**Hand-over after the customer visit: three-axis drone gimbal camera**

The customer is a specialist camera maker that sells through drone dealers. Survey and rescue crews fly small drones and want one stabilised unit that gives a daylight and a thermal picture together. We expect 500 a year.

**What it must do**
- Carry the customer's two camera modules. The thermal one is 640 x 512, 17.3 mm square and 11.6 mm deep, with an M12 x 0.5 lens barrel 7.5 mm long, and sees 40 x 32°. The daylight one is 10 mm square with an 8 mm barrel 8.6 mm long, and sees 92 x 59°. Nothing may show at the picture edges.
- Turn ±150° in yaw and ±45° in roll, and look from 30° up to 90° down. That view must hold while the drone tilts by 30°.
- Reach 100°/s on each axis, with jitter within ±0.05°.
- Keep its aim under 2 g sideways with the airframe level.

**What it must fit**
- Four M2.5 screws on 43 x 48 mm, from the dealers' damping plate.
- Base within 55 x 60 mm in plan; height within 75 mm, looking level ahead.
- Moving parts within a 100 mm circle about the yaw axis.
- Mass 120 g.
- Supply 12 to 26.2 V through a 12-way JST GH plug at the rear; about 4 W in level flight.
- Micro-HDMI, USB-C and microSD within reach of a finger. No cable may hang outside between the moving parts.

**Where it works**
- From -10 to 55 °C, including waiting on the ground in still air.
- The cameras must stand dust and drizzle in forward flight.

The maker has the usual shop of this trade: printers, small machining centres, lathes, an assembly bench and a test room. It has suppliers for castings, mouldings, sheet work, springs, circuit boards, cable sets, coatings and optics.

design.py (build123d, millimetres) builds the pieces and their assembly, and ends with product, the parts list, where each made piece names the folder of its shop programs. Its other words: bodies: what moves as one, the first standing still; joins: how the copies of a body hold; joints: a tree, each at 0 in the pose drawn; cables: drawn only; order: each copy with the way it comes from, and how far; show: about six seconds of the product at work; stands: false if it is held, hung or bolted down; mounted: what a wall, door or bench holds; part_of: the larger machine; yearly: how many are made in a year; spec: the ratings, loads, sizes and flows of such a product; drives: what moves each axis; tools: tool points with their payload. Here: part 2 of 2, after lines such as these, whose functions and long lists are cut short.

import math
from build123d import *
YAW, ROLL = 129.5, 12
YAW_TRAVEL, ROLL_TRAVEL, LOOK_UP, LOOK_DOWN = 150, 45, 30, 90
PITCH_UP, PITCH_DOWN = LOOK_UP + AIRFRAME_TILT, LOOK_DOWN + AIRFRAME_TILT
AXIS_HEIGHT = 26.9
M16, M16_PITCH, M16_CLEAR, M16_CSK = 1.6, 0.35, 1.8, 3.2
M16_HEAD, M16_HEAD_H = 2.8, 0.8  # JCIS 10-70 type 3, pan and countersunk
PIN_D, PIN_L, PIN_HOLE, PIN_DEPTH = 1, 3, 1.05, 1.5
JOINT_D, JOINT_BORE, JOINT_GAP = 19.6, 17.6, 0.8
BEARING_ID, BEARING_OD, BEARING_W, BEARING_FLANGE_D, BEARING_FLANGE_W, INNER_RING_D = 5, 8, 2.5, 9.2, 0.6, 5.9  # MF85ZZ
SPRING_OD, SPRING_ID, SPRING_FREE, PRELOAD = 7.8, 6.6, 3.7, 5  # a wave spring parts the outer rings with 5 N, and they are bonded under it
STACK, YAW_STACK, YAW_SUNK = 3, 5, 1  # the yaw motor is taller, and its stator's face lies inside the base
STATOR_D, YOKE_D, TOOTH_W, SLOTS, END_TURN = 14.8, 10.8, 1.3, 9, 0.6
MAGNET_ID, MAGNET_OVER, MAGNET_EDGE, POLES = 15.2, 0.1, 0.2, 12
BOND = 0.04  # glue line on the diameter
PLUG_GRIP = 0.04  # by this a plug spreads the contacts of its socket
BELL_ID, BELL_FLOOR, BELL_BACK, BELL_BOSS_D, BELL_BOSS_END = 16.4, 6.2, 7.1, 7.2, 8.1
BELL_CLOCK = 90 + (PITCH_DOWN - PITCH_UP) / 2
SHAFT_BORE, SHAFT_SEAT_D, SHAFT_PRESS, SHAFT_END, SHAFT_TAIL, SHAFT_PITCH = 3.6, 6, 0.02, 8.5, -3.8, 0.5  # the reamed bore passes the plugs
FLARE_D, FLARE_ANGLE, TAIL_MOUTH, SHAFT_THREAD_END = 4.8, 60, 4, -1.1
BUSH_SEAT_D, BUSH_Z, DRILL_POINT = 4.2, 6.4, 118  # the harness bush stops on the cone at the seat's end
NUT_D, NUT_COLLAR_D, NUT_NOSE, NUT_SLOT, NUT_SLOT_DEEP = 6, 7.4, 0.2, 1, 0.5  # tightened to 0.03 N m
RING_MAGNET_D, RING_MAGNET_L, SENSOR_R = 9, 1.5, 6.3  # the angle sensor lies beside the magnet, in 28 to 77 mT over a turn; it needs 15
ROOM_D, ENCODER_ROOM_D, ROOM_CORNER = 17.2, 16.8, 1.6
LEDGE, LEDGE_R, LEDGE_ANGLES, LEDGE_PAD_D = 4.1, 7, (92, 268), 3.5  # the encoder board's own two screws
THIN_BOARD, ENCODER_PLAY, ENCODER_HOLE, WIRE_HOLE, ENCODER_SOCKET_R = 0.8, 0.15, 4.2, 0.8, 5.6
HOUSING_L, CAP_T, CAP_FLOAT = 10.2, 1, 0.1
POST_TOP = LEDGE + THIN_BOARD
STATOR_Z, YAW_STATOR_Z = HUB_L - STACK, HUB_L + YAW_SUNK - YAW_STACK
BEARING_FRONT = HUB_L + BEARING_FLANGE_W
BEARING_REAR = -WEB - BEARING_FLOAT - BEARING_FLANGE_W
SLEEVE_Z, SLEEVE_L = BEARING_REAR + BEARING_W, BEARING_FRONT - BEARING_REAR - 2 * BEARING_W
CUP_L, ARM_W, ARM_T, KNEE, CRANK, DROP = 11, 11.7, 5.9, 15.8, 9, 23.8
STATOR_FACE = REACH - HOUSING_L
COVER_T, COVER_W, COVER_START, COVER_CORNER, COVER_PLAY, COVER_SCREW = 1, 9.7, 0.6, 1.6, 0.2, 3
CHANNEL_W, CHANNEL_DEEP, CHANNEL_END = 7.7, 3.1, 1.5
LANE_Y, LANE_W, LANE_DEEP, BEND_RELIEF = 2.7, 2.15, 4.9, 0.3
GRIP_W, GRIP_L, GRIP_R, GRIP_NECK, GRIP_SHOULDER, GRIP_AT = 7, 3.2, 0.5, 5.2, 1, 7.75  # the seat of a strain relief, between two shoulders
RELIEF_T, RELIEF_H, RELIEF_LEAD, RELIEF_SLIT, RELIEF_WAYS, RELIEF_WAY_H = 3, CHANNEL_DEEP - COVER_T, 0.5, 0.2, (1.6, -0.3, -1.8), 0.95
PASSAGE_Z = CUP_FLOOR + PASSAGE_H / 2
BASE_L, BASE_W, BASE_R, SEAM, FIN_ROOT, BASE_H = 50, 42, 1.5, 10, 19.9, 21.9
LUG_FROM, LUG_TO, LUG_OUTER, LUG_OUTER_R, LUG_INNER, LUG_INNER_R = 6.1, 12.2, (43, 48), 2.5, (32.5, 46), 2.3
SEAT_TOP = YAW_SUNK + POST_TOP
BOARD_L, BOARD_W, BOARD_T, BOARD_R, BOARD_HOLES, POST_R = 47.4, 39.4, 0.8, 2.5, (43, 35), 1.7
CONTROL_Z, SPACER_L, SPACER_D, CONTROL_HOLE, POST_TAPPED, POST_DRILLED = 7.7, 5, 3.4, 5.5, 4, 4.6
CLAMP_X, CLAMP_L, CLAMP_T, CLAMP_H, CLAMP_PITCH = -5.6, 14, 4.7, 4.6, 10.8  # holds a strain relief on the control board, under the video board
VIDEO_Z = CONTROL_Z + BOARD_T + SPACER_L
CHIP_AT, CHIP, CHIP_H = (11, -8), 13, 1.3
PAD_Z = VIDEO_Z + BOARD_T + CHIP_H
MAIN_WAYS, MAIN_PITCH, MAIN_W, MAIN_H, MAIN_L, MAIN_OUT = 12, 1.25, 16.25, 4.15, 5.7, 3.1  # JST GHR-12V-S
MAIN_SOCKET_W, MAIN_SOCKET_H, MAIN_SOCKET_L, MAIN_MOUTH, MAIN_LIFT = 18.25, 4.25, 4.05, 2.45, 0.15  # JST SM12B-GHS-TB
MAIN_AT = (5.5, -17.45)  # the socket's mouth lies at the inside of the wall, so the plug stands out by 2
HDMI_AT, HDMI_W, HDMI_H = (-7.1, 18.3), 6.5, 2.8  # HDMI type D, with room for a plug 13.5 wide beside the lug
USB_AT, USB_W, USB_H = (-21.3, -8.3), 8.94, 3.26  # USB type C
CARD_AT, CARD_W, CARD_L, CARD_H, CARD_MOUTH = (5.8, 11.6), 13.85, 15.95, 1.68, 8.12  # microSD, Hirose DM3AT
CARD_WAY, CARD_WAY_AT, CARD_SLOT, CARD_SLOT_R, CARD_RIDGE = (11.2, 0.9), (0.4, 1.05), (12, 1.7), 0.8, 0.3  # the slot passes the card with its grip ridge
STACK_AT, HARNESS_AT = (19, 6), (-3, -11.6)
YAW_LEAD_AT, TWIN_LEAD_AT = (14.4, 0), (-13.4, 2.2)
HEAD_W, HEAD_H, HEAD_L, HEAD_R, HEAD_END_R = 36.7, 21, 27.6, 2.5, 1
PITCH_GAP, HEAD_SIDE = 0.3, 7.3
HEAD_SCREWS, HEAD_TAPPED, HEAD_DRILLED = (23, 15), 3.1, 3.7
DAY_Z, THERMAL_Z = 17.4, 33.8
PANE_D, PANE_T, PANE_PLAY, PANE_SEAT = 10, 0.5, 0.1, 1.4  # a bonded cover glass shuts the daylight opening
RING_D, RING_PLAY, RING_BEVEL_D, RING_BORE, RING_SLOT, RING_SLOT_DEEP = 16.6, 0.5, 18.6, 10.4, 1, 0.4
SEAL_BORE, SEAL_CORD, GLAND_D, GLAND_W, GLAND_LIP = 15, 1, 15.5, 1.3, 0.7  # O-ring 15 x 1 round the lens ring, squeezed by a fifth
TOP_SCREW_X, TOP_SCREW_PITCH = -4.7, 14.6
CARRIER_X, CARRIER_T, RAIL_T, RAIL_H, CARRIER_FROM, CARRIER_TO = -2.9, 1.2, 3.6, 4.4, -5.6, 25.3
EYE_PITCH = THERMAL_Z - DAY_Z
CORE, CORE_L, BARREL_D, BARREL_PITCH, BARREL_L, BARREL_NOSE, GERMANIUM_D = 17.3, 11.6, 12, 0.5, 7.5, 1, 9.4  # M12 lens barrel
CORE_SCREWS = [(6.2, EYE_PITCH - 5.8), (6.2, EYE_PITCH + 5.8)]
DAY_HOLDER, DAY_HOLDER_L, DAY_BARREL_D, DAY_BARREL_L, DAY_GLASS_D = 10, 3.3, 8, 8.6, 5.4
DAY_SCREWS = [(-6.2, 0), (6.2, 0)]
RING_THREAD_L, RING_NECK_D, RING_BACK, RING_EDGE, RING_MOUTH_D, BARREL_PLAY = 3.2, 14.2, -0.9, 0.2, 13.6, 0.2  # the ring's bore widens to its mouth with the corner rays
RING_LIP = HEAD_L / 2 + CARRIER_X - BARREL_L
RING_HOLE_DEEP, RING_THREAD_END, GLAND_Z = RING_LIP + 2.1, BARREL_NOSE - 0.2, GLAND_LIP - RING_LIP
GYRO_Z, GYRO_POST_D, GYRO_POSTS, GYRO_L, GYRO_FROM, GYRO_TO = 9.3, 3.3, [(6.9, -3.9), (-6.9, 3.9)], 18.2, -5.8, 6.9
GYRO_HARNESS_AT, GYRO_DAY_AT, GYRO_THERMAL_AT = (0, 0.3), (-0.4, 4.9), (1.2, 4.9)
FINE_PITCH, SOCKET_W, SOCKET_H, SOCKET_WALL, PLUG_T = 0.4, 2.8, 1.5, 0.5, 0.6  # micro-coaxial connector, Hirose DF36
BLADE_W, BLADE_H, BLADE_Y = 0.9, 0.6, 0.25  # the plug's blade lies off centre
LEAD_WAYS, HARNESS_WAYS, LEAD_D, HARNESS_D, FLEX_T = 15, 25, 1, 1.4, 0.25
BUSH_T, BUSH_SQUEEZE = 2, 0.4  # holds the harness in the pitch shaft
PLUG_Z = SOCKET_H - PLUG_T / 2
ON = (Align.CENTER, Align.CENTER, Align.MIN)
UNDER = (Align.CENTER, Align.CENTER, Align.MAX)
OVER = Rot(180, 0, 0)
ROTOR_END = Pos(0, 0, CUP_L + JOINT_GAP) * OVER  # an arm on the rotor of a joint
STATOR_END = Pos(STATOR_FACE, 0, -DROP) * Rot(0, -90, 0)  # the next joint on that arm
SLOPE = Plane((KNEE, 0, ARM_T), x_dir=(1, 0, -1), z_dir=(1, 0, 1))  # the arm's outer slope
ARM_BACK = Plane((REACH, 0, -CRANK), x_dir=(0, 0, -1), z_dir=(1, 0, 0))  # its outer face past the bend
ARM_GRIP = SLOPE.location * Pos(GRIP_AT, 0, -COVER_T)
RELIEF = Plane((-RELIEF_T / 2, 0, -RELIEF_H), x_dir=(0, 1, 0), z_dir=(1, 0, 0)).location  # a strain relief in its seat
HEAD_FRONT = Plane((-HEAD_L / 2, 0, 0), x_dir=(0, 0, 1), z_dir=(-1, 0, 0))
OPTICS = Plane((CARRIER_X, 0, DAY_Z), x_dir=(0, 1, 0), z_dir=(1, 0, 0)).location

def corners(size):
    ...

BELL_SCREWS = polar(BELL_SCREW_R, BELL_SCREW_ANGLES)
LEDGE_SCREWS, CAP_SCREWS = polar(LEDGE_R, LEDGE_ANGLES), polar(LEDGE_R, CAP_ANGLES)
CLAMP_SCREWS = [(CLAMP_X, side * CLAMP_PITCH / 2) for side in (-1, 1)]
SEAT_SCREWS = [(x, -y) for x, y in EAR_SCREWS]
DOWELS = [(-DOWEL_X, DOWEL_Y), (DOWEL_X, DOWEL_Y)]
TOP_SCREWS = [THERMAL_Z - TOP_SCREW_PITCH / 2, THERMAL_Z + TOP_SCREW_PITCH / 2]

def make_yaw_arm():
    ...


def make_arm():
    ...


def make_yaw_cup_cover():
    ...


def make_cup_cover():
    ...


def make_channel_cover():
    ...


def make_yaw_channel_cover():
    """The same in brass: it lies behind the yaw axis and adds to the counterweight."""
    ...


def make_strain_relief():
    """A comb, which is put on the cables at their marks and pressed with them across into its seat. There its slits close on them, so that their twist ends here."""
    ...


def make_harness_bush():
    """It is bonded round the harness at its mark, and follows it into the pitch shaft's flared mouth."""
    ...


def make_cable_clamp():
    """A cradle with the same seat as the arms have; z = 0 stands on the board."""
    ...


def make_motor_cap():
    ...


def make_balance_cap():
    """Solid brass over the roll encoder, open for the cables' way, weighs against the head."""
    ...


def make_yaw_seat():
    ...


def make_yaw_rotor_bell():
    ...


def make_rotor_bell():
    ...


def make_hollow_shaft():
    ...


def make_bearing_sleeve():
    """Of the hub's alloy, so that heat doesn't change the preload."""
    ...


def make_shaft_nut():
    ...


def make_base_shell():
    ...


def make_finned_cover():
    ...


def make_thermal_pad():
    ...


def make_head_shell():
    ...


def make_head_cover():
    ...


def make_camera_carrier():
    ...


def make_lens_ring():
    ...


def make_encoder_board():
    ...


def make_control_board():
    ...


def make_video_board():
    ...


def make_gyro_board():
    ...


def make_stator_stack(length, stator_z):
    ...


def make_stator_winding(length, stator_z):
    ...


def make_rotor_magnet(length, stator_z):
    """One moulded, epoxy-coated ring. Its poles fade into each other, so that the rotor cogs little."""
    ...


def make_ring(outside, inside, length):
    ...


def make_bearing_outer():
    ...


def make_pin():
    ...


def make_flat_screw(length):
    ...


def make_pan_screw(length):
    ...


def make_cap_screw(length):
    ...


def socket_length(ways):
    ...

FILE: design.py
def make_fine_socket(ways):
    """Its back wall and the slot off centre key the plug: the wires can only leave along -y."""
    with BuildPart() as socket:
        Box(socket_length(ways), SOCKET_W, SOCKET_H - PLUG_T, align=ON)
        with Locations((0, SOCKET_W / 2)):
            Box(socket_length(ways), SOCKET_WALL - 0.05, SOCKET_H, align=(Align.CENTER, Align.MAX, Align.MIN))
        with Locations((0, BLADE_Y, SOCKET_H - PLUG_T)):
            Box(socket_length(ways) - 1.4, BLADE_W, BLADE_H + 0.05, align=UNDER, mode=Mode.SUBTRACT)
    return socket.part


def make_fine_plug(ways):
    """2.3 x 1.2 in section, it goes lengthwise through the shafts."""
    with BuildPart() as plug:
        with Locations((0, -SOCKET_WALL / 2, SOCKET_H)):
            Box(socket_length(ways), SOCKET_W - SOCKET_WALL, PLUG_T, align=UNDER)
        with Locations((0, BLADE_Y, SOCKET_H - PLUG_T)):
            Box(socket_length(ways) - 1.4, BLADE_W + PLUG_GRIP, BLADE_H, align=UNDER)
        chamfer(plug.edges().group_by(Axis.Z)[0], 0.15)
    return plug.part


def make_stack_header():
    with BuildPart() as header:
        Box(7.2, 3.8, SPACER_L - 2.3, align=ON)
        Box(5.8, 2.2, SPACER_L - 0.8, align=ON)
    return header.part


def make_stack_socket():
    with BuildPart() as socket:
        Box(7.2, 3.6, 2.2, align=ON)
        with Locations((0, 0, 0.7)):
            Box(5.8, 2.2, 2, align=ON, mode=Mode.SUBTRACT)
    return socket.part


def make_main_socket():
    with BuildPart() as socket:
        with Locations((0, -MAIN_MOUTH, 0)):
            Box(MAIN_SOCKET_W, MAIN_SOCKET_L, MAIN_SOCKET_H, align=(Align.CENTER, Align.MIN, Align.MIN))
        with Locations((0, -MAIN_MOUTH, MAIN_LIFT)):
            Box(MAIN_W, MAIN_L - MAIN_OUT + 0.1, 2.4, align=(Align.CENTER, Align.MIN, Align.MIN), mode=Mode.SUBTRACT)
    return socket.part


def make_main_plug():
    end = -MAIN_MOUTH - MAIN_OUT
    with BuildPart() as plug:
        with BuildSketch(Plane.XZ.offset(-end)) as back:
            with Locations((0, MAIN_LIFT)):
                Rectangle(MAIN_W, MAIN_H, align=(Align.CENTER, Align.MIN))
            chamfer(back.vertices(), 0.45)
        extrude(amount=-MAIN_OUT)
        with Locations((0, -MAIN_MOUTH, MAIN_LIFT)):
            Box(MAIN_W, MAIN_L - MAIN_OUT, 2.4 + PLUG_GRIP, align=(Align.CENTER, Align.MIN, Align.MIN))
        with Locations((0, end, MAIN_LIFT + 2.45)):  # the latch lies between two cheeks
            Box(MAIN_W - 3.4, MAIN_OUT - 0.5, MAIN_H, align=(Align.CENTER, Align.MIN, Align.MIN), mode=Mode.SUBTRACT)
        with Locations((0, end + 0.3, MAIN_LIFT + MAIN_H)):
            Box(MAIN_W - 5.6, MAIN_OUT - 0.3, 0.9, align=(Align.CENTER, Align.MIN, Align.MAX))
        with BuildSketch(Plane.XZ.offset(-end)):
            with Locations((0, MAIN_LIFT + 1.2)):
                with GridLocations(MAIN_PITCH, 1, MAIN_WAYS, 1):
                    Rectangle(0.65, 0.8)
        extrude(amount=-2.5, mode=Mode.SUBTRACT)
    return plug.part


def make_port(width, height, corner, mouth, length):
    """A shielded socket with its tongue; the mouth looks along -y."""
    with BuildPart() as port:
        with BuildSketch(Plane.XZ.offset(mouth)):
            with Locations((0, height / 2)):
                RectangleRounded(width, height, corner)
        extrude(amount=-length)
        with BuildSketch(Plane.XZ.offset(mouth)):
            with Locations((0, height / 2)):
                RectangleRounded(width - 0.6, height - 0.6, corner - 0.3)
                Rectangle(width - 2.2, 0.7, mode=Mode.SUBTRACT)
        extrude(amount=1.2 - length, mode=Mode.SUBTRACT)
    return port.part


def make_card_socket():
    with BuildPart() as socket:
        with Locations((0, CARD_MOUTH, 0)):
            Box(CARD_W, CARD_L, CARD_H, align=(Align.CENTER, Align.MAX, Align.MIN))
        with BuildSketch(Plane.XZ.offset(-CARD_MOUTH)):
            with Locations(CARD_WAY_AT):
                Rectangle(*CARD_WAY)
        extrude(amount=14.2, mode=Mode.SUBTRACT)
        chamfer(socket.faces().sort_by(Axis.Y)[-1].inner_wires().edges(), 0.15)
    return socket.part


def make_video_processor():
    with BuildPart() as chip:
        Box(CHIP, CHIP, CHIP_H, align=ON)
    return chip.part


def make_thermal_camera():
    with BuildPart() as camera:
        with BuildSketch():
            RectangleRounded(CORE, CORE, 1)
        extrude(amount=CORE_L)
        Cylinder(BARREL_D / 2, BARREL_L - BARREL_NOSE, align=UNDER)
        Cylinder(BARREL_D / 2 - 0.35, BARREL_L, align=UNDER)
        with Locations((0, 0, -BARREL_L)):
            Cylinder((GERMANIUM_D + BOND) / 2, 1, align=ON, mode=Mode.SUBTRACT)
        with Locations(*[(x, y - EYE_PITCH) for x, y in CORE_SCREWS]):
            Hole(M16 / 2, 3.3)
    return camera.part


def make_lens(d, bulge):
    with BuildPart() as lens:
        with BuildSketch(Plane.XZ):
            with BuildLine():
                Polyline((0, -bulge), (0, 1), (d / 2, 1), (d / 2, 0))
                TangentArc((0, -bulge), (d / 2, 0), tangent=(1, 0))
            make_face()
        revolve(axis=Axis.Z)
    return lens.part


def make_cover_glass():
    with BuildPart() as glass:
        Cylinder(PANE_D / 2, PANE_T, align=ON)
    return glass.part


def make_lens_seal():
    """As it lies, stretched on the groove's floor."""
    with BuildPart() as seal:
        Torus((GLAND_D + SEAL_CORD) / 2, SEAL_CORD / 2)
    return seal.part


def make_daylight_camera():
    with BuildPart() as camera:
        with BuildSketch():
            RectangleRounded(DAY_HOLDER, DAY_HOLDER, 1)
            SlotCenterToCenter(2 * DAY_SCREWS[1][0], 3.2)
        extrude(amount=DAY_HOLDER_L)
        Cylinder(DAY_BARREL_D / 2, DAY_BARREL_L, align=UNDER)
        with Locations((0, 0, -DAY_BARREL_L)):
            Cylinder((DAY_GLASS_D + BOND) / 2, 1, align=ON, mode=Mode.SUBTRACT)
        with Locations(*DAY_SCREWS):
            Hole(M16 / 2)
    return camera.part


# Frames of the links
BASE = Pos(0, 0, AXIS_HEIGHT) * Rot(-90, 0, 0)
YAW_STATOR = BASE * Pos(0, 0, YAW_SUNK) * OVER
YAW_ROTOR = YAW_STATOR * Rot(0, 0, 90 - YAW)
YAW_ARM = YAW_ROTOR * Pos(0, 0, YAW_SUNK) * ROTOR_END
ROLL_STATOR = YAW_ARM * STATOR_END
ROLL_ROTOR = ROLL_STATOR * Rot(0, 0, -90 - ROLL)
ROLL_ARM = ROLL_ROTOR * ROTOR_END
PITCH_STATOR = HEAD = ROLL_ARM * STATOR_END
PITCH_ROTOR = HEAD * Rot(0, 0, BELL_CLOCK)
STATORS, ROTORS, ARMS = (YAW_STATOR, ROLL_STATOR, PITCH_STATOR), (YAW_ROTOR, ROLL_ROTOR, PITCH_ROTOR), (YAW_ARM, ROLL_ARM)
CARRIER = HEAD * OPTICS
THERMAL = CARRIER * Pos(0, EYE_PITCH, 0)
GYRO = CARRIER * Pos(0, 0, GYRO_Z)
CONTROL, VIDEO = BASE * Pos(0, 0, CONTROL_Z), BASE * Pos(0, 0, VIDEO_Z)
CLAMP = CONTROL * Pos(CLAMP_X, 0, BOARD_T) * Rot(0, 0, 180)
ENCODERS = [s * Pos(0, 0, -LEDGE) * OVER for s in STATORS]
CAPS = [s * Pos(0, 0, -HOUSING_L) * OVER for s in STATORS[1:]]
BEARINGS = (Pos(0, 0, BEARING_FRONT) * OVER, Pos(0, 0, BEARING_REAR))


def above(at, thickness, turn=0):
    return Pos(*at, thickness) * Rot(0, 0, turn)


def below(at, turn=0):
    return Pos(*at, 0) * Rot(0, 0, turn) * Rot(0, 180, 0)


LEAD_SOCKETS = [*[e * above((ENCODER_SOCKET_R, 0), THIN_BOARD, 90) for e in ENCODERS], CONTROL * below(YAW_LEAD_AT, 90), GYRO * below(GYRO_DAY_AT, 180), GYRO * above(GYRO_THERMAL_AT, THIN_BOARD, 180)]
TWIN_SOCKET = CONTROL * above(TWIN_LEAD_AT, BOARD_T, 90)
HARNESS_SOCKETS = [VIDEO * below(HARNESS_AT), GYRO * below(GYRO_HARNESS_AT)]
GRIPS = [*[a * ARM_GRIP for a in ARMS], CLAMP * Pos(0, 0, CLAMP_H)]
BELL_FLOORS = [r * Pos(0, 0, BELL_FLOOR + sunk) for r, sunk in zip(ROTORS, (YAW_SUNK, 0, 0))]

if __name__ == "__main__":
    bell, shaft, nut, sleeve = make_rotor_bell(), make_hollow_shaft(), make_shaft_nut(), make_bearing_sleeve()
    stack, winding, magnet = make_stator_stack(STACK, STATOR_Z), make_stator_winding(STACK, STATOR_Z), make_rotor_magnet(STACK, STATOR_Z)
    outer_ring, inner_ring, spring = make_bearing_outer(), make_ring(INNER_RING_D, BEARING_ID, BEARING_W), make_ring(SPRING_OD, SPRING_ID, SLEEVE_L)
    encoder_board, pin, relief = make_encoder_board(), make_pin(), make_strain_relief()
    ring_magnet, spacer = make_ring(RING_MAGNET_D, NUT_D + BOND, RING_MAGNET_L), make_ring(SPACER_D, M16_CLEAR, SPACER_L)
    short_screw, head_screw, cap_screw, pan_screw = make_flat_screw(3), make_flat_screw(5), make_flat_screw(8), make_pan_screw(4)
    lug_screw, board_screw, encoder_screw = make_cap_screw(5), make_pan_screw(10), make_pan_screw(3)
    lead_socket, lead_plug, harness_socket, harness_plug = make_fine_socket(LEAD_WAYS), make_fine_plug(LEAD_WAYS), make_fine_socket(HARNESS_WAYS), make_fine_plug(HARNESS_WAYS)
    assembly = Compound(children=[
        BASE * make_base_shell(),  # Base shell-1
        BASE * make_finned_cover(),  # Finned cover-1
        YAW_STATOR * make_yaw_seat(),  # Yaw stator seat-1
        YAW_ARM * make_yaw_arm(),  # Yaw arm-1
        ROLL_ARM * make_arm(),  # Arm-1
        YAW_ARM * make_yaw_channel_cover(),  # Yaw channel cover-1
        ROLL_ARM * make_channel_cover(),  # Channel cover-1
        YAW_ARM * make_yaw_cup_cover(),  # Yaw cup cover-1
        ROLL_ARM * make_cup_cover(),  # Cup cover-1
        *[g * RELIEF * relief for g in GRIPS],  # Strain relief
        CLAMP * make_cable_clamp(),  # Cable clamp-1
        PITCH_ROTOR * Pos(0, 0, BUSH_Z) * make_harness_bush(),  # Harness bush-1
        CAPS[0] * make_balance_cap(),  # Balance cap-1
        CAPS[1] * make_motor_cap(),  # Motor cap-1
        HEAD * make_head_cover(),  # Head cover-1
        HEAD * make_head_shell(),  # Head shell-1
        CARRIER * make_camera_carrier(),  # Camera carrier-1
        THERMAL * make_thermal_camera(),  # Thermal camera-1
        THERMAL * Pos(0, 0, -BARREL_L) * make_lens(GERMANIUM_D, 0.8),  # Germanium lens-1
        THERMAL * Pos(0, 0, -BARREL_L) * make_lens_ring(),  # Lens ring-1
        THERMAL * Pos(0, 0, GLAND_Z + GLAND_W / 2 - BARREL_L) * make_lens_seal(),  # Lens seal-1
        HEAD * HEAD_FRONT.location * Pos(DAY_Z, 0, -PANE_SEAT) * make_cover_glass(),  # Cover glass-1
        CARRIER * make_daylight_camera(),  # Daylight camera-1
        CARRIER * Pos(0, 0, -DAY_BARREL_L) * make_lens(DAY_GLASS_D, 0.1),  # Daylight lens-1
        YAW_STATOR * make_stator_stack(YAW_STACK, YAW_STATOR_Z),  # Yaw motor stator-1
        YAW_STATOR * make_stator_winding(YAW_STACK, YAW_STATOR_Z),  # Yaw motor winding-1
        YAW_ROTOR * make_rotor_magnet(YAW_STACK, YAW_STATOR_Z),  # Yaw motor rotor magnet-1
        YAW_ROTOR * make_yaw_rotor_bell(),  # Yaw rotor bell-1
        *[s * stack for s in STATORS[1:]],  # Motor stator
        *[s * winding for s in STATORS[1:]],  # Motor winding
        *[r * magnet for r in ROTORS[1:]],  # Motor rotor magnet
        *[r * bell for r in ROTORS[1:]],  # Rotor bell
        *[r * shaft for r in ROTORS],  # Hollow shaft
        *[r * nut for r in ROTORS],  # Shaft nut
        *[r * Pos(0, 0, SHAFT_TAIL) * ring_magnet for r in ROTORS],  # Encoder magnet
        *[s * b * outer_ring for s in STATORS for b in BEARINGS],  # Bearing outer ring
        *[r * b * inner_ring for r in ROTORS for b in BEARINGS],  # Bearing inner ring
        *[r * Pos(0, 0, SLEEVE_Z) * sleeve for r in ROTORS],  # Bearing sleeve
        *[s * Pos(0, 0, SLEEVE_Z) * spring for s in STATORS],  # Preload spring
        *[BASE * Pos(x, y, SEAM - PIN_DEPTH) * pin for x, y in DOWELS],  # Cover dowel
        *[e * encoder_board for e in ENCODERS],  # Encoder board
        CONTROL * make_control_board(),  # Control board-1
        VIDEO * make_video_board(),  # Video board-1
        GYRO * make_gyro_board(),  # Gyro board-1
        VIDEO * above(CHIP_AT, BOARD_T) * make_video_processor(),  # Video processor-1
        BASE * Pos(*CHIP_AT, PAD_Z) * make_thermal_pad(),  # Thermal pad-1
        CONTROL * below(MAIN_AT) * make_main_socket(),  # Main socket-1
        CONTROL * below(MAIN_AT) * make_main_plug(),  # Main plug-1
        CONTROL * above(STACK_AT, BOARD_T, 90) * make_stack_header(),  # Stacking header-1
        VIDEO * below(STACK_AT, 90) * make_stack_socket(),  # Stacking socket-1
        VIDEO * below(HDMI_AT, 180) * make_port(HDMI_W, HDMI_H, 0.7, 2.4, 7.5),  # HDMI socket-1
        VIDEO * below(USB_AT, -90) * make_port(USB_W, USB_H, 1.5, 3.7, 7.35),  # USB socket-1
        VIDEO * below(CARD_AT) * make_card_socket(),  # Card socket-1
        *[s * lead_socket for s in LEAD_SOCKETS],  # Lead socket
        *[s * lead_plug for s in LEAD_SOCKETS],  # Lead plug
        TWIN_SOCKET * make_fine_socket(2 * LEAD_WAYS),  # Twin lead socket-1
        TWIN_SOCKET * make_fine_plug(2 * LEAD_WAYS),  # Twin lead plug-1
        *[s * harness_socket for s in HARNESS_SOCKETS],  # Harness socket
        *[s * harness_plug for s in HARNESS_SOCKETS],  # Harness plug
        *[CONTROL * above(at, BOARD_T) * spacer for at in corners(BOARD_HOLES)],  # Board spacer
        *[VIDEO * above(at, BOARD_T) * board_screw for at in corners(BOARD_HOLES)],  # Board screw
        *[BASE * above(at, LUG_TO) * lug_screw for at in corners(LUG_INNER)],  # Cover screw
        *[BASE * above(at, SEAT_TOP) * short_screw for at in SEAT_SCREWS],  # Seat screw
        *[f * below(at) * short_screw for f in BELL_FLOORS for at in BELL_SCREWS],  # Bell screw
        *[a * ARM_BACK.location * Pos(COVER_SCREW, 0) * short_screw for a in ARMS],  # Channel screw
        *[HEAD * Pos(TOP_SCREW_X, -HEAD_H / 2, z) * Rot(90, 0, 0) * short_screw for z in TOP_SCREWS],  # Carrier screw
        *[HEAD * below(at) * Pos(0, 0, -HEAD_SIDE) * head_screw for at in corners(HEAD_SCREWS)],  # Head screw
        *[c * Pos(*at) * cap_screw for c in CAPS for at in CAP_SCREWS],  # Cap screw
        *[e * above(at, THIN_BOARD) * encoder_screw for e in ENCODERS for at in LEDGE_SCREWS],  # Encoder screw
        *[CONTROL * below(at) * pan_screw for at in CLAMP_SCREWS],  # Clamp screw
        *[CARRIER * below(at) * Pos(0, 0, CARRIER_T) * pan_screw for at in CORE_SCREWS + DAY_SCREWS],  # Camera screw
        *[GYRO * above(at, THIN_BOARD) * pan_screw for at in GYRO_POSTS],  # Gyro screw
    ])


def place(frame, x=0, y=0, z=0):
    return [round(v, 3) for v in (frame * Pos(x, y, z)).position]


def way(frame, x=0, y=0, z=1):
    return [round(v, 5) for v in ((frame * Pos(x, y, z)).position - frame.position).normalized()]


def copies(name, *numbers):
    return [f"{name}-{n}" for n in numbers]


def three(name, k):
    """The three screws of joint k."""
    return copies(name, 3 * k - 2, 3 * k - 1, 3 * k)


def put(names, frame, toward, travel):
    return {"put": [names] if isinstance(names, str) else names, "from": way(frame, *toward), "travel": travel}


def first(*names):
    return {"put": list(names)}


def group(name, *steps):
    return {"group": name, "steps": list(steps)}


PLUS, MINUS = (0, 0, 1), (0, 0, -1)
HOUSINGS = ("Yaw stator seat-1", "Yaw arm-1", "Arm-1")
ARM_COVERS = (("Balance cap-1", "Yaw channel cover-1", "Yaw cup cover-1"), ("Motor cap-1", "Channel cover-1", "Cup cover-1"))
MOTOR_PARTS = ("Motor stator", "Motor winding", "Motor rotor magnet", "Rotor bell")


def two(name, k):
    return copies(name, 2 * k - 1, 2 * k)


def motor(k):
    """Stator, winding, magnet and bell of joint k."""
    return [f"Yaw {name.lower()}-1" if k == 1 else f"{name}-{k - 1}" for name in MOTOR_PARTS]


def stator_parts(k):
    return motor(k)[:2] + [f"{n}-{k}" for n in ("Encoder board", "Lead socket", "Lead plug", "Preload spring")] + two("Bearing outer ring", k) + two("Encoder screw", k)


def rotor_parts(k):
    return motor(k)[2:] + [f"{n}-{k}" for n in ("Hollow shaft", "Bearing sleeve", "Shaft nut", "Encoder magnet")] + two("Bearing inner ring", k) + three("Bell screw", k)


def arm_parts(k):
    return [HOUSINGS[k], *ARM_COVERS[k - 1], f"Strain relief-{k}", f"Channel screw-{k}"] + three("Cap screw", k) + rotor_parts(k) + stator_parts(k + 1)


def joint_joins(k):
    housing, (stator, winding, magnet, bell) = HOUSINGS[k - 1], motor(k)
    return [[stator, housing, "glue"], [magnet, bell, "glue"], [f"Hollow shaft-{k}", bell, "press"],
            [f"Shaft nut-{k}", f"Hollow shaft-{k}", "glue"], [f"Encoder magnet-{k}", f"Shaft nut-{k}", "glue"], [winding, f"Encoder board-{k}", "solder"],
            *[[ring, housing, "glue"] for ring in two("Bearing outer ring", k)]]


def bearing(n):
    return [f"Bearing outer ring-{n}", f"Bearing inner ring-{n}"]


def fit_stator(k):
    s = STATORS[k - 1]
    return [put(motor(k)[:2], s, PLUS, 14), put(bearing(2 * k - 1), s, PLUS, 8)]


def fit_rotor(k):
    r, (magnet, bell) = ROTORS[k - 1], motor(k)[2:]
    return [group(f"rotor {k}", first(bell), put(f"Hollow shaft-{k}", r, PLUS, 14), put(magnet, r, MINUS, 12)),
            put(f"@rotor {k}", r, MINUS, 12), put(three("Bell screw", k), r, MINUS, 14)]


def close_joint(k):
    s = STATORS[k - 1]
    return [*[put(names, s, MINUS, 16) for names in (f"Bearing sleeve-{k}", f"Preload spring-{k}", bearing(2 * k), f"Shaft nut-{k}", f"Encoder magnet-{k}")],
            group(f"encoder {k}", first(f"Encoder board-{k}"), put(f"Lead socket-{k}", s, MINUS, 5)), put(f"@encoder {k}", s, MINUS, 12),
            put(two("Encoder screw", k), s, MINUS, 12)]


def build_arm(k, name, carried):
    """Arm k takes what it carries. Its joint is closed and tried before any cable goes in."""
    return group(name, first(HOUSINGS[k]), *fit_stator(k + 1), carried, put(f"@{carried['group']}", STATORS[k], PLUS, 14), *close_joint(k + 1), *fit_rotor(k))


def close_arm(k):
    """The cables are threaded through arm k, and lie with their marks at the strain relief's seat."""
    s, (cap, channel_cover, end_cover) = STATORS[k], ARM_COVERS[k - 1]
    return [put(f"Lead plug-{k + 1}", s, MINUS, 10), put(f"Strain relief-{k}", GRIPS[k - 1], PLUS, 5), put(cap, s, MINUS, 8), put(three("Cap screw", k), s, MINUS, 12),
            put(channel_cover, s, MINUS, 20), put(f"Channel screw-{k}", s, MINUS, 6),
            {"put": [end_cover], "path": [[2 * v for v in way(ARMS[k - 1], *MINUS)], [JOINT_D * v for v in way(ARMS[k - 1], 0, 1, 0)]]}]


HEAD_GROUP = group(
    "head",
    group("cameras", first("Camera carrier-1"), put(["Thermal camera-1", "Germanium lens-1"], CARRIER, PLUS, 20), put(["Daylight camera-1", "Daylight lens-1"], CARRIER, PLUS, 20),
          put(copies("Camera screw", 1, 2, 3, 4), CARRIER, MINUS, 12),
          group("gyro", first("Gyro board-1"), put(["Lead socket-5", "Harness socket-2"], GYRO, MINUS, 5), put("Lead socket-6", GYRO, PLUS, 5),
                put(["Lead plug-5", "Harness plug-2"], GYRO, MINUS, 5)),
          put("@gyro", GYRO, PLUS, 8), put(copies("Gyro screw", 1, 2), GYRO, PLUS, 8), put("Lead plug-6", GYRO, PLUS, 5)),
    first("Head shell-1"),
    put("Cover glass-1", CARRIER, MINUS, 5),
    put("@cameras", HEAD, MINUS, 35),
    put(copies("Carrier screw", 1, 2), HEAD, (0, -1, 0), 6),
    group("sealed ring", first("Lens ring-1"), put("Lens seal-1", THERMAL, PLUS, 8)),
    put("@sealed ring", THERMAL, MINUS, 10))


def along(body, frame, *points):
    """Points of a cable, each with its heading."""
    return [[body, place(frame, *at), way(frame, *heading)] for at, heading in points]


def through_arm(k, name, high):
    """From the rotor's shaft through arm k and over its bend, to the depth high in its stator housing."""
    body, frame = ("yaw arm", "roll arm")[k - 1], ARMS[k - 1]
    (x, y), low, held, lane = IN_BORE[name], IN_CUP[name], IN_RELIEF[name], IN_LANE[name]
    r, under = BEND[name], RELIEF_WAY_H - CHANNEL_DEEP
    slope = KNEE + ARM_T + under * math.sqrt(2)
    out, bend, diagonal = STATOR_FACE + high, r * math.tan(math.pi / 8), math.sqrt(0.5)
    gripped = [(tuple(SLOPE.from_local_coords((GRIP_AT + side * GRIP_L / 2, held, under))), (1, 0, -1)) for side in (-1, 1)]
    return along(body, frame, ((x, y, low + r), MINUS), ((x + r, y, low), (1, 0, 0)), ((JOINT_D / 2, held, PASSAGE_Z), (1, 0, 0)),
                 ((slope - PASSAGE_Z - bend, held, PASSAGE_Z), (1, 0, 0)), ((slope - PASSAGE_Z + bend * diagonal, held, PASSAGE_Z - bend * diagonal), (1, 0, -1)), *gripped,
                 ((out - bend * diagonal, lane, slope - out + bend * diagonal), (1, 0, -1)),
                 ((out, lane, slope - out - bend), MINUS), ((out, lane, ROOM_D / 2 + 1.2 - DROP), MINUS))


def into_shaft(body, frame, name):
    """Over an encoder board and into the shaft behind it."""
    (x, y), r = IN_BORE[name], BEND[name]
    return along(body, frame, ((x + r, y, -OVER_BOARD), (-1, 0, 0)), ((x, y, r - OVER_BOARD), PLUS))


OVER_BOARD, AT_PLUG = 8.3, POST_TOP + PLUG_Z
BEND = {"harness": 4.4, "pitch": 3.2, "roll": 3.2}
IN_BORE = {"harness": (-0.2, 0.75), "pitch": (0.55, -0.65), "roll": (-0.55, -0.65)}
IN_HOLE = {name: (y, -x) for name, (x, y) in IN_BORE.items()}  # untwisted when the camera looks ahead

IN_CUP, IN_RELIEF = {"harness": 1.75, "pitch": 2.5, "roll": 1.55}, dict(zip(IN_BORE, RELIEF_WAYS))
IN_LANE = {"harness": LANE_Y, "pitch": 0.5 - LANE_Y, "roll": -0.5 - LANE_Y}
IN_CLAMP = CONTROL_Z + BOARD_T + CLAMP_H - RELIEF_H + RELIEF_WAY_H
PLUG_EDGE = ENCODER_SOCKET_R + SOCKET_W / 2


def from_clamp(name):
    """Through the clamp and down the yaw shaft, where the cables lie loose and wind round one another."""
    (x, y), r, held = IN_HOLE[name], BEND[name], -IN_RELIEF[name]
    top, bottom = IN_CLAMP - r, IN_CUP[name] + r - CUP_L - JOINT_GAP
    twist = math.radians(YAW) / (top - bottom)
    return along("base", BASE, ((CLAMP_X - RELIEF_T / 2, held, IN_CLAMP), (1, 0, 0)), ((CLAMP_X + RELIEF_T / 2, held, IN_CLAMP), (1, 0, 0)), ((x, y, top), MINUS)) + [
        along(body, BASE * Rot(0, 0, k * YAW / 3), ((x, y, top - k * (top - bottom) / 3), (-y * twist, x * twist, -1)))[0] for k, body in ((1, "base"), (2, "yaw arm"))]


def lead_from_base(name):
    return along("base", BASE, ((TWIN_LEAD_AT[0] + SOCKET_W / 2, -IN_RELIEF[name], CONTROL_Z + BOARD_T + PLUG_Z), (1, 0, 0))) + from_clamp(name)


def to_encoder(k):
    return along(("yaw arm", "roll arm")[k - 1], STATORS[k], ((PLUG_EDGE, IN_LANE[("roll", "pitch")[k - 1]], -AT_PLUG), (-1, 0, 0)))


def harness_loop(r):
    """Slack enough to stand the video board on edge and unplug it."""
    (x, y), z = HARNESS_AT, VIDEO_Z - PLUG_Z
    y -= SOCKET_W / 2
    return along("base", BASE, ((x, y, z), (0, -1, 0)), ((x - r, y - r, z), (-1, 0, 0)), ((x - 2 * r, y, z), (0, 1, 0)), ((x - 2 * r, -IN_RELIEF["harness"] - r, IN_CLAMP), (0, 1, 0))) + from_clamp("harness")


def yaw_loop(r, apex):
    """The same for the control board."""
    x, z, back, high = YAW_LEAD_AT[0] + SOCKET_W / 2, CONTROL_Z - PLUG_Z, PLUG_EDGE + r, YAW_SUNK + AT_PLUG
    return along("base", BASE, ((x, 0, z), (1, 0, 0)), ((x + r, r, z), (0, 1, 0)), ((x + r, apex - r, z), (0, 1, 0)), ((x, apex, z), (-1, 0, 0)), ((back + r, apex, z), (-1, 0, 0)),
                 ((back, apex - r, z), (0, -1, 0)), ((back, r, high), (0, -1, 0)), ((PLUG_EDGE, 0, high), (-1, 0, 0)))


HARNESS = [*harness_loop(4.8),
           *through_arm(1, "harness", OVER_BOARD), *into_shaft("yaw arm", ROLL_STATOR, "harness"),
           *through_arm(2, "harness", OVER_BOARD), *into_shaft("roll arm", PITCH_STATOR, "harness"),
           *along("head", HEAD, ((0, 0, BUSH_Z), PLUS), ((0, 0, BUSH_Z + BUSH_T), PLUS), ((CARRIER_X + GYRO_Z - PLUG_Z, 0, DAY_Z + GYRO_HARNESS_AT[1] - SOCKET_W / 2), PLUS))]
YAW_LEAD = yaw_loop(3.2, 14)
ROLL_LEAD = [*lead_from_base("roll"), *through_arm(1, "roll", AT_PLUG), *to_encoder(1)]
PITCH_LEAD = [*lead_from_base("pitch"), *through_arm(1, "pitch", OVER_BOARD), *into_shaft("yaw arm", ROLL_STATOR, "pitch"), *through_arm(2, "pitch", AT_PLUG), *to_encoder(2)]
FLEX_EDGE, FLEX_BEND = GYRO_DAY_AT[1] + SOCKET_W / 2, 1
THERMAL_FLEX = along("head", CARRIER, *[((GYRO_THERMAL_AT[0], y, z), (0, -1, 0)) for y, z in (
    (EYE_PITCH, CORE_L + FLEX_T / 2), (EYE_PITCH - CORE / 2, CORE_L + FLEX_T / 2), (FLEX_EDGE, GYRO_Z + THIN_BOARD + PLUG_Z))])
DAY_FLEX = along("head", CARRIER, *[((GYRO_DAY_AT[0], y, z), heading) for y, z, heading in (
    (DAY_HOLDER / 4, DAY_HOLDER_L + FLEX_T, (0, 1, 0)), (FLEX_EDGE, DAY_HOLDER_L + FLEX_T, (0, 1, 0)), (FLEX_EDGE + FLEX_BEND, DAY_HOLDER_L + FLEX_T + FLEX_BEND, PLUS),
    (FLEX_EDGE + FLEX_BEND, GYRO_Z - PLUG_Z - FLEX_BEND, PLUS), (FLEX_EDGE, GYRO_Z - PLUG_Z, (0, -1, 0)))])


def made(folder, material="aluminium 6061-T6", finish="black anodised aluminium", **more):
    return {"folder": folder, "material": material, "finish": finish, **more}


def bought(name, material, finish, grams, **more):
    return {"bought": name, "material": material, "finish": finish, "grams": grams, **more}


def thread(male, d, pitch, start, end, at=(0, 0)):
    return {"male": male, "d": d, "pitch": pitch, "from": [*at, start], "to": [*at, end]}


def flat_screw_entry(length):
    return bought(f"countersunk screw M1.6 x {length}, JCIS 10-70 type 3, cross recess, thread lock patch", "steel", "blackened steel", round(0.014 * length + 0.01, 2),
                  threads=[thread(True, M16, M16_PITCH, -M16_HEAD_H, -length)])


def pan_screw_entry(length):
    return bought(f"pan head screw M1.6 x {length}, JCIS 10-70 type 3, cross recess, thread lock patch", "steel", "blackened steel", round(0.014 * length + 0.03, 2),
                  threads=[thread(True, M16, M16_PITCH, 0, -length)])


def fine_entry(kind, ways, finish):
    return bought(f"micro-coaxial {kind} DF36, {ways} ways, keyed, friction lock", "LCP", finish, round(0.002 * ways + 0.01, 2))


ROTOR_RING = f"{POLES} poles in a ring of bonded neodymium BNP-12, Br 0.74 T, fully magnetised over the middle half of each pole"
MOTOR = f"frameless brushless gimbal motor 1503, {SLOTS} slots, {ROTOR_RING}, 7.6 V, 11.5 ohm, stall torque 0.0052 N m"
YAW_MOTOR = f"frameless brushless gimbal motor 1505, {SLOTS} slots, {ROTOR_RING}, 7.6 V, 11.5 ohm, stall torque 0.0074 N m"
TORQUES = ((0.0046, 0.0074), (0.0028, 0.0052), (0.0028, 0.0052))
BEARING = "flanged ball bearing MF85ZZ 5 x 8 x 2.5"
THERMAL_CAMERA = "thermal camera module 640 x 512, 8.7 mm lens, 5 V 0.65 W"
DAY_CAMERA = "daylight camera module 4 MP, 92 deg lens in a metal holder, 3.3 V 0.3 W"
AXES = ("yaw", "roll", "pitch")
SOCKET_BOARDS = [*copies("Encoder board", 1, 2, 3), "Control board-1", *["Gyro board-1"] * 2]

product = {
    "name": "Three-axis drone gimbal camera",
    "yearly": 500,
    "pieces": {
        "Base shell": made("base_shell", "magnesium AZ31B", "black paint"),
        "Finned cover": made("finned_cover", "magnesium AZ31B", "black paint"),
        "Yaw stator seat": made("yaw_seat", "aluminium 7075-T6"),
        "Yaw arm": made("yaw_arm", "aluminium 7075-T6"),
        "Arm": made("arm", "aluminium 7075-T6"),
        "Yaw channel cover": made("yaw_channel_cover", "brass C260", "black paint"),
        "Channel cover": made("channel_cover", "aluminium 5052-H32"),
        "Yaw cup cover": made("yaw_cup_cover", "aluminium 5052-H32"),
        "Cup cover": made("cup_cover", "aluminium 5052-H32"),
        "Balance cap": made("balance_cap", "brass C360", "black paint"),
        "Motor cap": made("motor_cap"),
        "Head cover": made("head_cover", "magnesium AZ31B", "black paint"),
        "Head shell": made("head_shell", "magnesium AZ31B", "black paint"),
        "Camera carrier": made("camera_carrier", finish="aluminium"),
        "Lens ring": made("lens_ring", threads=[thread(False, BARREL_D, BARREL_PITCH, RING_THREAD_L, RING_THREAD_END)]),
        "Yaw rotor bell": made("yaw_rotor_bell", "free-cutting steel 11SMnPb30", "zinc steel"),
        "Rotor bell": made("rotor_bell", "free-cutting steel 11SMnPb30", "zinc steel"),
        "Hollow shaft": made("hollow_shaft", "stainless steel 303", "stainless steel", threads=[thread(True, BEARING_ID, SHAFT_PITCH, SHAFT_TAIL, SHAFT_THREAD_END)]),
        "Shaft nut": made("shaft_nut", "aluminium 7075-T6", threads=[thread(False, BEARING_ID, SHAFT_PITCH, SHAFT_TAIL, BEARING_REAR)]),
        "Bearing sleeve": made("bearing_sleeve", "aluminium 7075-T6", "aluminium"),
        "Cable clamp": made("cable_clamp"),
        "Thermal pad": made("thermal_pad", "silicone", "grey rubber"),  # a soft grade, filled to conduct 5 W/m K
        "Strain relief": made("strain_relief", "silicone", "grey rubber"),
        "Harness bush": made("harness_bush", "silicone", "grey rubber"),
        "Encoder board": made("encoder_board", "FR4", "green"),
        "Control board": made("control_board", "FR4", "green"),
        "Video board": made("video_board", "FR4", "green"),
        "Gyro board": made("gyro_board", "FR4", "green"),
        "Thermal camera": bought(THERMAL_CAMERA, "aluminium", "dark grey paint", 15,
                                 threads=[thread(True, BARREL_D, BARREL_PITCH, -RAIL_T, BARREL_NOSE - BARREL_L), *[thread(False, M16, M16_PITCH, 0, 3.3, (x, y - EYE_PITCH)) for x, y in CORE_SCREWS]]),
        "Germanium lens": bought(THERMAL_CAMERA, "germanium", "#3a3550 plastic", 0.5),
        "Daylight camera": bought(DAY_CAMERA, "aluminium", "black anodised aluminium", 2, threads=[thread(False, M16, M16_PITCH, 0, DAY_HOLDER_L, at) for at in DAY_SCREWS]),
        "Daylight lens": bought(DAY_CAMERA, "glass", "#1c2c44 plastic", 0.06),
        "Cover glass": bought(f"cover glass {PANE_D} x {PANE_T}, toughened, anti-reflection coated", "glass", "clear", 0.1),
        "Lens seal": {"bought": f"ORING {SEAL_BORE}x{SEAL_CORD}", "material": "rubber EPDM", "finish": "black rubber"},
        "Yaw motor stator": bought(YAW_MOTOR, "laminated silicon steel", "steel", 1.9),
        "Yaw motor winding": bought(YAW_MOTOR, "copper", "copper", 1.35),
        "Yaw motor rotor magnet": bought(YAW_MOTOR, "bonded neodymium", "black paint", 0.92),
        "Motor stator": bought(MOTOR, "laminated silicon steel", "steel", 1.15),
        "Motor winding": bought(MOTOR, "copper", "copper", 1.0),
        "Motor rotor magnet": bought(MOTOR, "bonded neodymium", "black paint", 0.56),
        "Encoder magnet": bought("encoder ring magnet 9 x 6 x 1.5, magnetised across, neodymium N38SH", "neodymium", "nickel", 0.4),
        "Bearing outer ring": bought(BEARING, "bearing steel", "steel", 0.29),
        "Bearing inner ring": bought(BEARING, "bearing steel", "steel", 0.13),
        "Preload spring": bought(f"crest-to-crest wave spring {SPRING_OD} x {SPRING_ID}, free length {SPRING_FREE}, {PRELOAD} N at {SLEEVE_L:.1f}", "stainless spring steel", "stainless steel", 0.05),
        "Cover dowel": {"bought": "ISO2338 1x3"},
        "Video processor": bought("video processor BGA-225 with its memory, core 1.1 V, memory 1.35 V, ports 1.8 and 3.3 V, 1.6 W", "epoxy", "black plastic", 0.45),
        "Main socket": bought("JST GH socket SM12B-GHS-TB, 12 ways", "PA9T", "white plastic", 0.35),
        "Main plug": bought("JST GH plug GHR-12V-S, 12 ways", "PBT", "white plastic", 0.25),
        "Stacking header": bought("board-to-board header DF12, 20 ways, 5 mm", "PA9T", "beige plastic", 0.15),
        "Stacking socket": bought("board-to-board socket DF12, 20 ways", "PA9T", "beige plastic", 0.08),
        "HDMI socket": bought("HDMI type D socket", "stainless steel", "stainless steel", 0.4),
        "USB socket": bought("USB type C socket, 16 ways", "stainless steel", "stainless steel", 0.6),
        "Card socket": bought("microSD card socket DM3AT, push-push", "stainless steel", "stainless steel", 0.45),
        "Lead socket": fine_entry("socket", LEAD_WAYS, "black plastic"),
        "Lead plug": fine_entry("plug", LEAD_WAYS, "nickel"),
        "Twin lead socket": fine_entry("socket", 2 * LEAD_WAYS, "black plastic"),
        "Twin lead plug": fine_entry("plug", 2 * LEAD_WAYS, "nickel"),
        "Harness socket": fine_entry("socket", HARNESS_WAYS, "black plastic"),
        "Harness plug": fine_entry("plug", HARNESS_WAYS, "nickel"),
        "Board spacer": bought("aluminium round spacer M1.6 x 5, plain, outside 3.4", "aluminium", "aluminium", 0.09),
        "Board screw": pan_screw_entry(10),
        "Cover screw": {"bought": "ISO4762 M2x5", "finish": "blackened steel"},
        "Seat screw": flat_screw_entry(3),
        "Bell screw": flat_screw_entry(3),
        "Channel screw": flat_screw_entry(3),
        "Carrier screw": flat_screw_entry(3),
        "Head screw": flat_screw_entry(5),
        "Cap screw": flat_screw_entry(8),
        "Encoder screw": pan_screw_entry(3),
        "Clamp screw": pan_screw_entry(4),
        "Camera screw": pan_screw_entry(4),
        "Gyro screw": pan_screw_entry(4),
    },
    "bodies": {
        "base": ["Base shell-1"],
        "yaw arm": arm_parts(1),
        "roll arm": arm_parts(2),
        "head": [*[f"{n}-1" for n in ("Head cover", "Head shell", "Camera carrier", "Thermal camera", "Germanium lens", "Lens ring", "Lens seal", "Cover glass", "Daylight camera", "Daylight lens", "Gyro board")],
                 *rotor_parts(3), *copies("Lead socket", 5, 6), *copies("Lead plug", 5, 6), "Harness socket-2", "Harness plug-2", "Harness bush-1",
                 *copies("Carrier screw", 1, 2), *copies("Head screw", 1, 2, 3, 4), *copies("Camera screw", 1, 2, 3, 4), *copies("Gyro screw", 1, 2)],
    },
    "joins": [
        *joint_joins(1), *joint_joins(2), *joint_joins(3),
        *[[p, "Base shell-1", "glue"] for p in copies("Cover dowel", 1, 2)],
        *[[f"Lead socket-{n}", board, "solder"] for n, board in enumerate(SOCKET_BOARDS, 1)],
        # Plugs hold by their contact springs, and the main plug by its latch too; all come out by hand
        *[[f"Lead plug-{n}", f"Lead socket-{n}", "press"] for n in range(1, 7)], ["Twin lead plug-1", "Twin lead socket-1", "press"],
        *[[f"Harness plug-{n}", f"Harness socket-{n}", "press"] for n in (1, 2)],
        *[[f"{n}-1", "Video board-1", "solder"] for n in ("Video processor", "Stacking socket", "HDMI socket", "USB socket", "Card socket", "Harness socket")],
        *[[f"{n}-1", "Control board-1", "solder"] for n in ("Main socket", "Stacking header", "Twin lead socket")],
        ["Harness socket-2", "Gyro board-1", "solder"], ["Main plug-1", "Main socket-1", "press"],
        ["Germanium lens-1", "Thermal camera-1", "glue"], ["Daylight lens-1", "Daylight camera-1", "glue"],
        ["Lens ring-1", "Thermal camera-1", "glue"], *[[s, "Base shell-1", "glue"] for s in copies("Cover screw", 1, 2, 3, 4)],  # thread locker, as on the shaft nuts
        *[[f"Strain relief-{k}", HOUSINGS[k], "press"] for k in (1, 2)], ["Strain relief-3", "Cable clamp-1", "press"], ["Harness bush-1", "Hollow shaft-3", "press"],
        ["Cover glass-1", "Head shell-1", "glue"],
        *[[ARM_COVERS[k - 1][-1], HOUSINGS[k], "glue"] for k in (1, 2)],  # transfer tape, which peels off for a change of cables
    ],
    # Each axis has its whole range in every pose of the others, and its tongue meets a lug 3 degrees further on
    "joints": [
        {"name": "yaw", "type": "hinge", "on": "base", "moves": "yaw arm", "at": place(YAW_STATOR), "axis": way(BASE), "range": [-YAW_TRAVEL - YAW, YAW_TRAVEL - YAW]},
        {"name": "roll", "type": "hinge", "on": "yaw arm", "moves": "roll arm", "at": place(ROLL_STATOR), "axis": way(ROLL_STATOR), "range": [ROLL - ROLL_TRAVEL, ROLL + ROLL_TRAVEL]},
        {"name": "pitch", "type": "hinge", "on": "roll arm", "moves": "head", "at": place(PITCH_STATOR), "axis": way(PITCH_STATOR, *MINUS), "range": [-PITCH_UP, PITCH_DOWN]},
    ],
    # Torques are those of catalogue motors of these sizes. The brass cap and cover behind the yaw axis bring the centre of the 82 g that turn to 2.1 mm from it.
    # That loads the yaw motor only while the base is tilted or thrown sideways: with 0.002 N m at 1 g, as on edge, and 0.001 N m at a tilt of 30 degrees.
    "drives": [{"joint": axis, "by": motor(k)[::2], "rated": rated, "peak": peak, "speed": 100, "brake": False} for k, (axis, (rated, peak)) in enumerate(zip(AXES, TORQUES), 1)],
    "tools": [{"on": "Lens ring-1", "at": place(THERMAL, RING_D / 2 - 1, 1.5, -BARREL_L - RING_LIP), "payload_kg": 0}],  # the two cameras are the payload
    # Supply: 12 to 26.2 V, by the main plug, through fuse, reverse-blocking transistor and surge diode on the control board. 3.7 W with the motors idle, 4 W in level flight, 11 W with all three at rated torque.
    # 8 V, 2.3 A peak (TPS54360 on the control board): only the three STSPIN233 bridges, each 0.58 A peak to one motor by its lead, three contacts a phase.
    # 5 V, 0.7 A (LMR36510 on the control board, from the supply): the video board by the stacking connector; thermal camera by the harness and its flex; the HDMI socket through a MIC2091, which limits it to 0.1 A.
    # 3.3 V, 0.1 A (AP2112 on the control board): the STM32G431 controller, and each MA710 angle sensor by the lead of its motor, whose SPI lines also trim it once the joint is closed.
    # 1.1 V, 1.1 A and 1.35 V, 0.15 A (a TLV62569 each on the video board): the processor's core and memory. 1.8 V, 0.06 A (MIC5365): its camera and HDMI lanes.
    # 3.3 V, 0.3 A (TLV62569 on the video board): the processor's ports and the card; ICM-20602 gyroscope and daylight camera by the harness.
    # The base keeps 2.7 W. The processor gives its share to the fins by the pad, and both boards theirs to the shell by the ground pads under the spacers.
    # There is no brake, fan or stop button: the controller puts the bridges on standby at a stall or a lost sensor.
    # All cables come finished and tested from the cable maker; they go in last, and come out, with all joints closed.
    # With the caps and covers off, their plugs pass lengthwise through each shaft, out at the hatch under it and on into the arm's passage. Marks on the cables set the slack between the grips.
    # Harness: 25 micro-coaxial wires, AWG 44, 50 ohm, screens grounded at both plugs, in a PTFE wrap: two MIPI lanes and their clock, USB, SPI, I2C and the supplies.
    # Leads: 15 stranded wires, AWG 40, in a PTFE wrap. Those of roll and pitch share one plug in the base, so they can't be swapped; both cameras' plugs have one pin-out.
    # The cables twist over 30 mm or more between two grips at each axis, and fill a third of the yaw shaft's bore.
    "cables": [
        {"d": HARNESS_D, "finish": "black rubber", "through": HARNESS},
        *[{"d": LEAD_D, "finish": "red rubber", "through": lead} for lead in (YAW_LEAD, ROLL_LEAD, PITCH_LEAD)],
        *[{"d": FLEX_T, "finish": "#c98a2b plastic", "through": flex} for flex in (THERMAL_FLEX, DAY_FLEX)],
    ],
    "order": [
        first("Base shell-1"),
        put(copies("Cover dowel", 1, 2), BASE, PLUS, 5),
        group("yaw stator", first("Yaw stator seat-1"), *fit_stator(1)),
        put("@yaw stator", BASE, PLUS, 20),
        put(three("Seat screw", 1), BASE, PLUS, 12),
        build_arm(1, "yaw arm", build_arm(2, "roll arm", group("pitch cup", first("Head cover-1"), *fit_rotor(3)))),
        put("@yaw arm", YAW_STATOR, PLUS, 14),
        *close_joint(1),
        HEAD_GROUP,
        put("Harness bush-1", HEAD, PLUS, 6),
        put("@head", HEAD, PLUS, 6),
        put(copies("Head screw", 1, 2, 3, 4), HEAD, MINUS, 18),
        *close_arm(2),
        *close_arm(1),
        put("Lead plug-1", YAW_STATOR, MINUS, 10),
        group("control", first("Control board-1"), put(["Main socket-1", "Lead socket-4"], BASE, MINUS, 6), put(["Stacking header-1", "Twin lead socket-1", "Cable clamp-1"], BASE, PLUS, 6),
              put(copies("Clamp screw", 1, 2), BASE, MINUS, 6), put("Lead plug-4", BASE, MINUS, 6)),
        put("@control", BASE, PLUS, 12),
        put("Strain relief-3", BASE, PLUS, 5),
        put(["Twin lead plug-1", *copies("Board spacer", 1, 2, 3, 4)], BASE, PLUS, 8),
        group("video", first("Video board-1"), put([f"{n}-1" for n in ("Stacking socket", "HDMI socket", "USB socket", "Card socket", "Harness socket")], BASE, MINUS, 6),
              put("Video processor-1", BASE, PLUS, 5), put("Harness plug-1", BASE, MINUS, 6)),
        put("@video", BASE, PLUS, 8),
        put(copies("Board screw", 1, 2, 3, 4), BASE, PLUS, 14),
        put("Thermal pad-1", BASE, PLUS, 5),
        put("Finned cover-1", BASE, PLUS, 12),
        put(copies("Cover screw", 1, 2, 3, 4), BASE, PLUS, 16),
        put("Main plug-1", BASE, (0, -1, 0), 14),
    ],
    "show": [
        {"move": {"yaw": -YAW, "roll": ROLL}, "seconds": 1.4},
        {"move": {"pitch": LOOK_DOWN}, "seconds": 1},
        {"move": {"yaw": -YAW - 60, "pitch": -20}, "seconds": 1.2},
        {"move": {"yaw": -YAW - 20, "roll": ROLL - ROLL_TRAVEL, "pitch": 20}, "seconds": 0.7},
        {"move": {"yaw": -YAW + 30, "roll": ROLL + ROLL_TRAVEL}, "seconds": 1},
        {"move": {"yaw": 0, "roll": 0, "pitch": 0}, "seconds": 1.1},
    ],
    "stands": False,
    "mounted": ["Base shell-1"],  # by the outer lug holes
    "part_of": "drone",
    "spec": {"grams": 120, "volts": 12, "watts": 4, "celsius": [-10, 55], "ambient": 55},
}
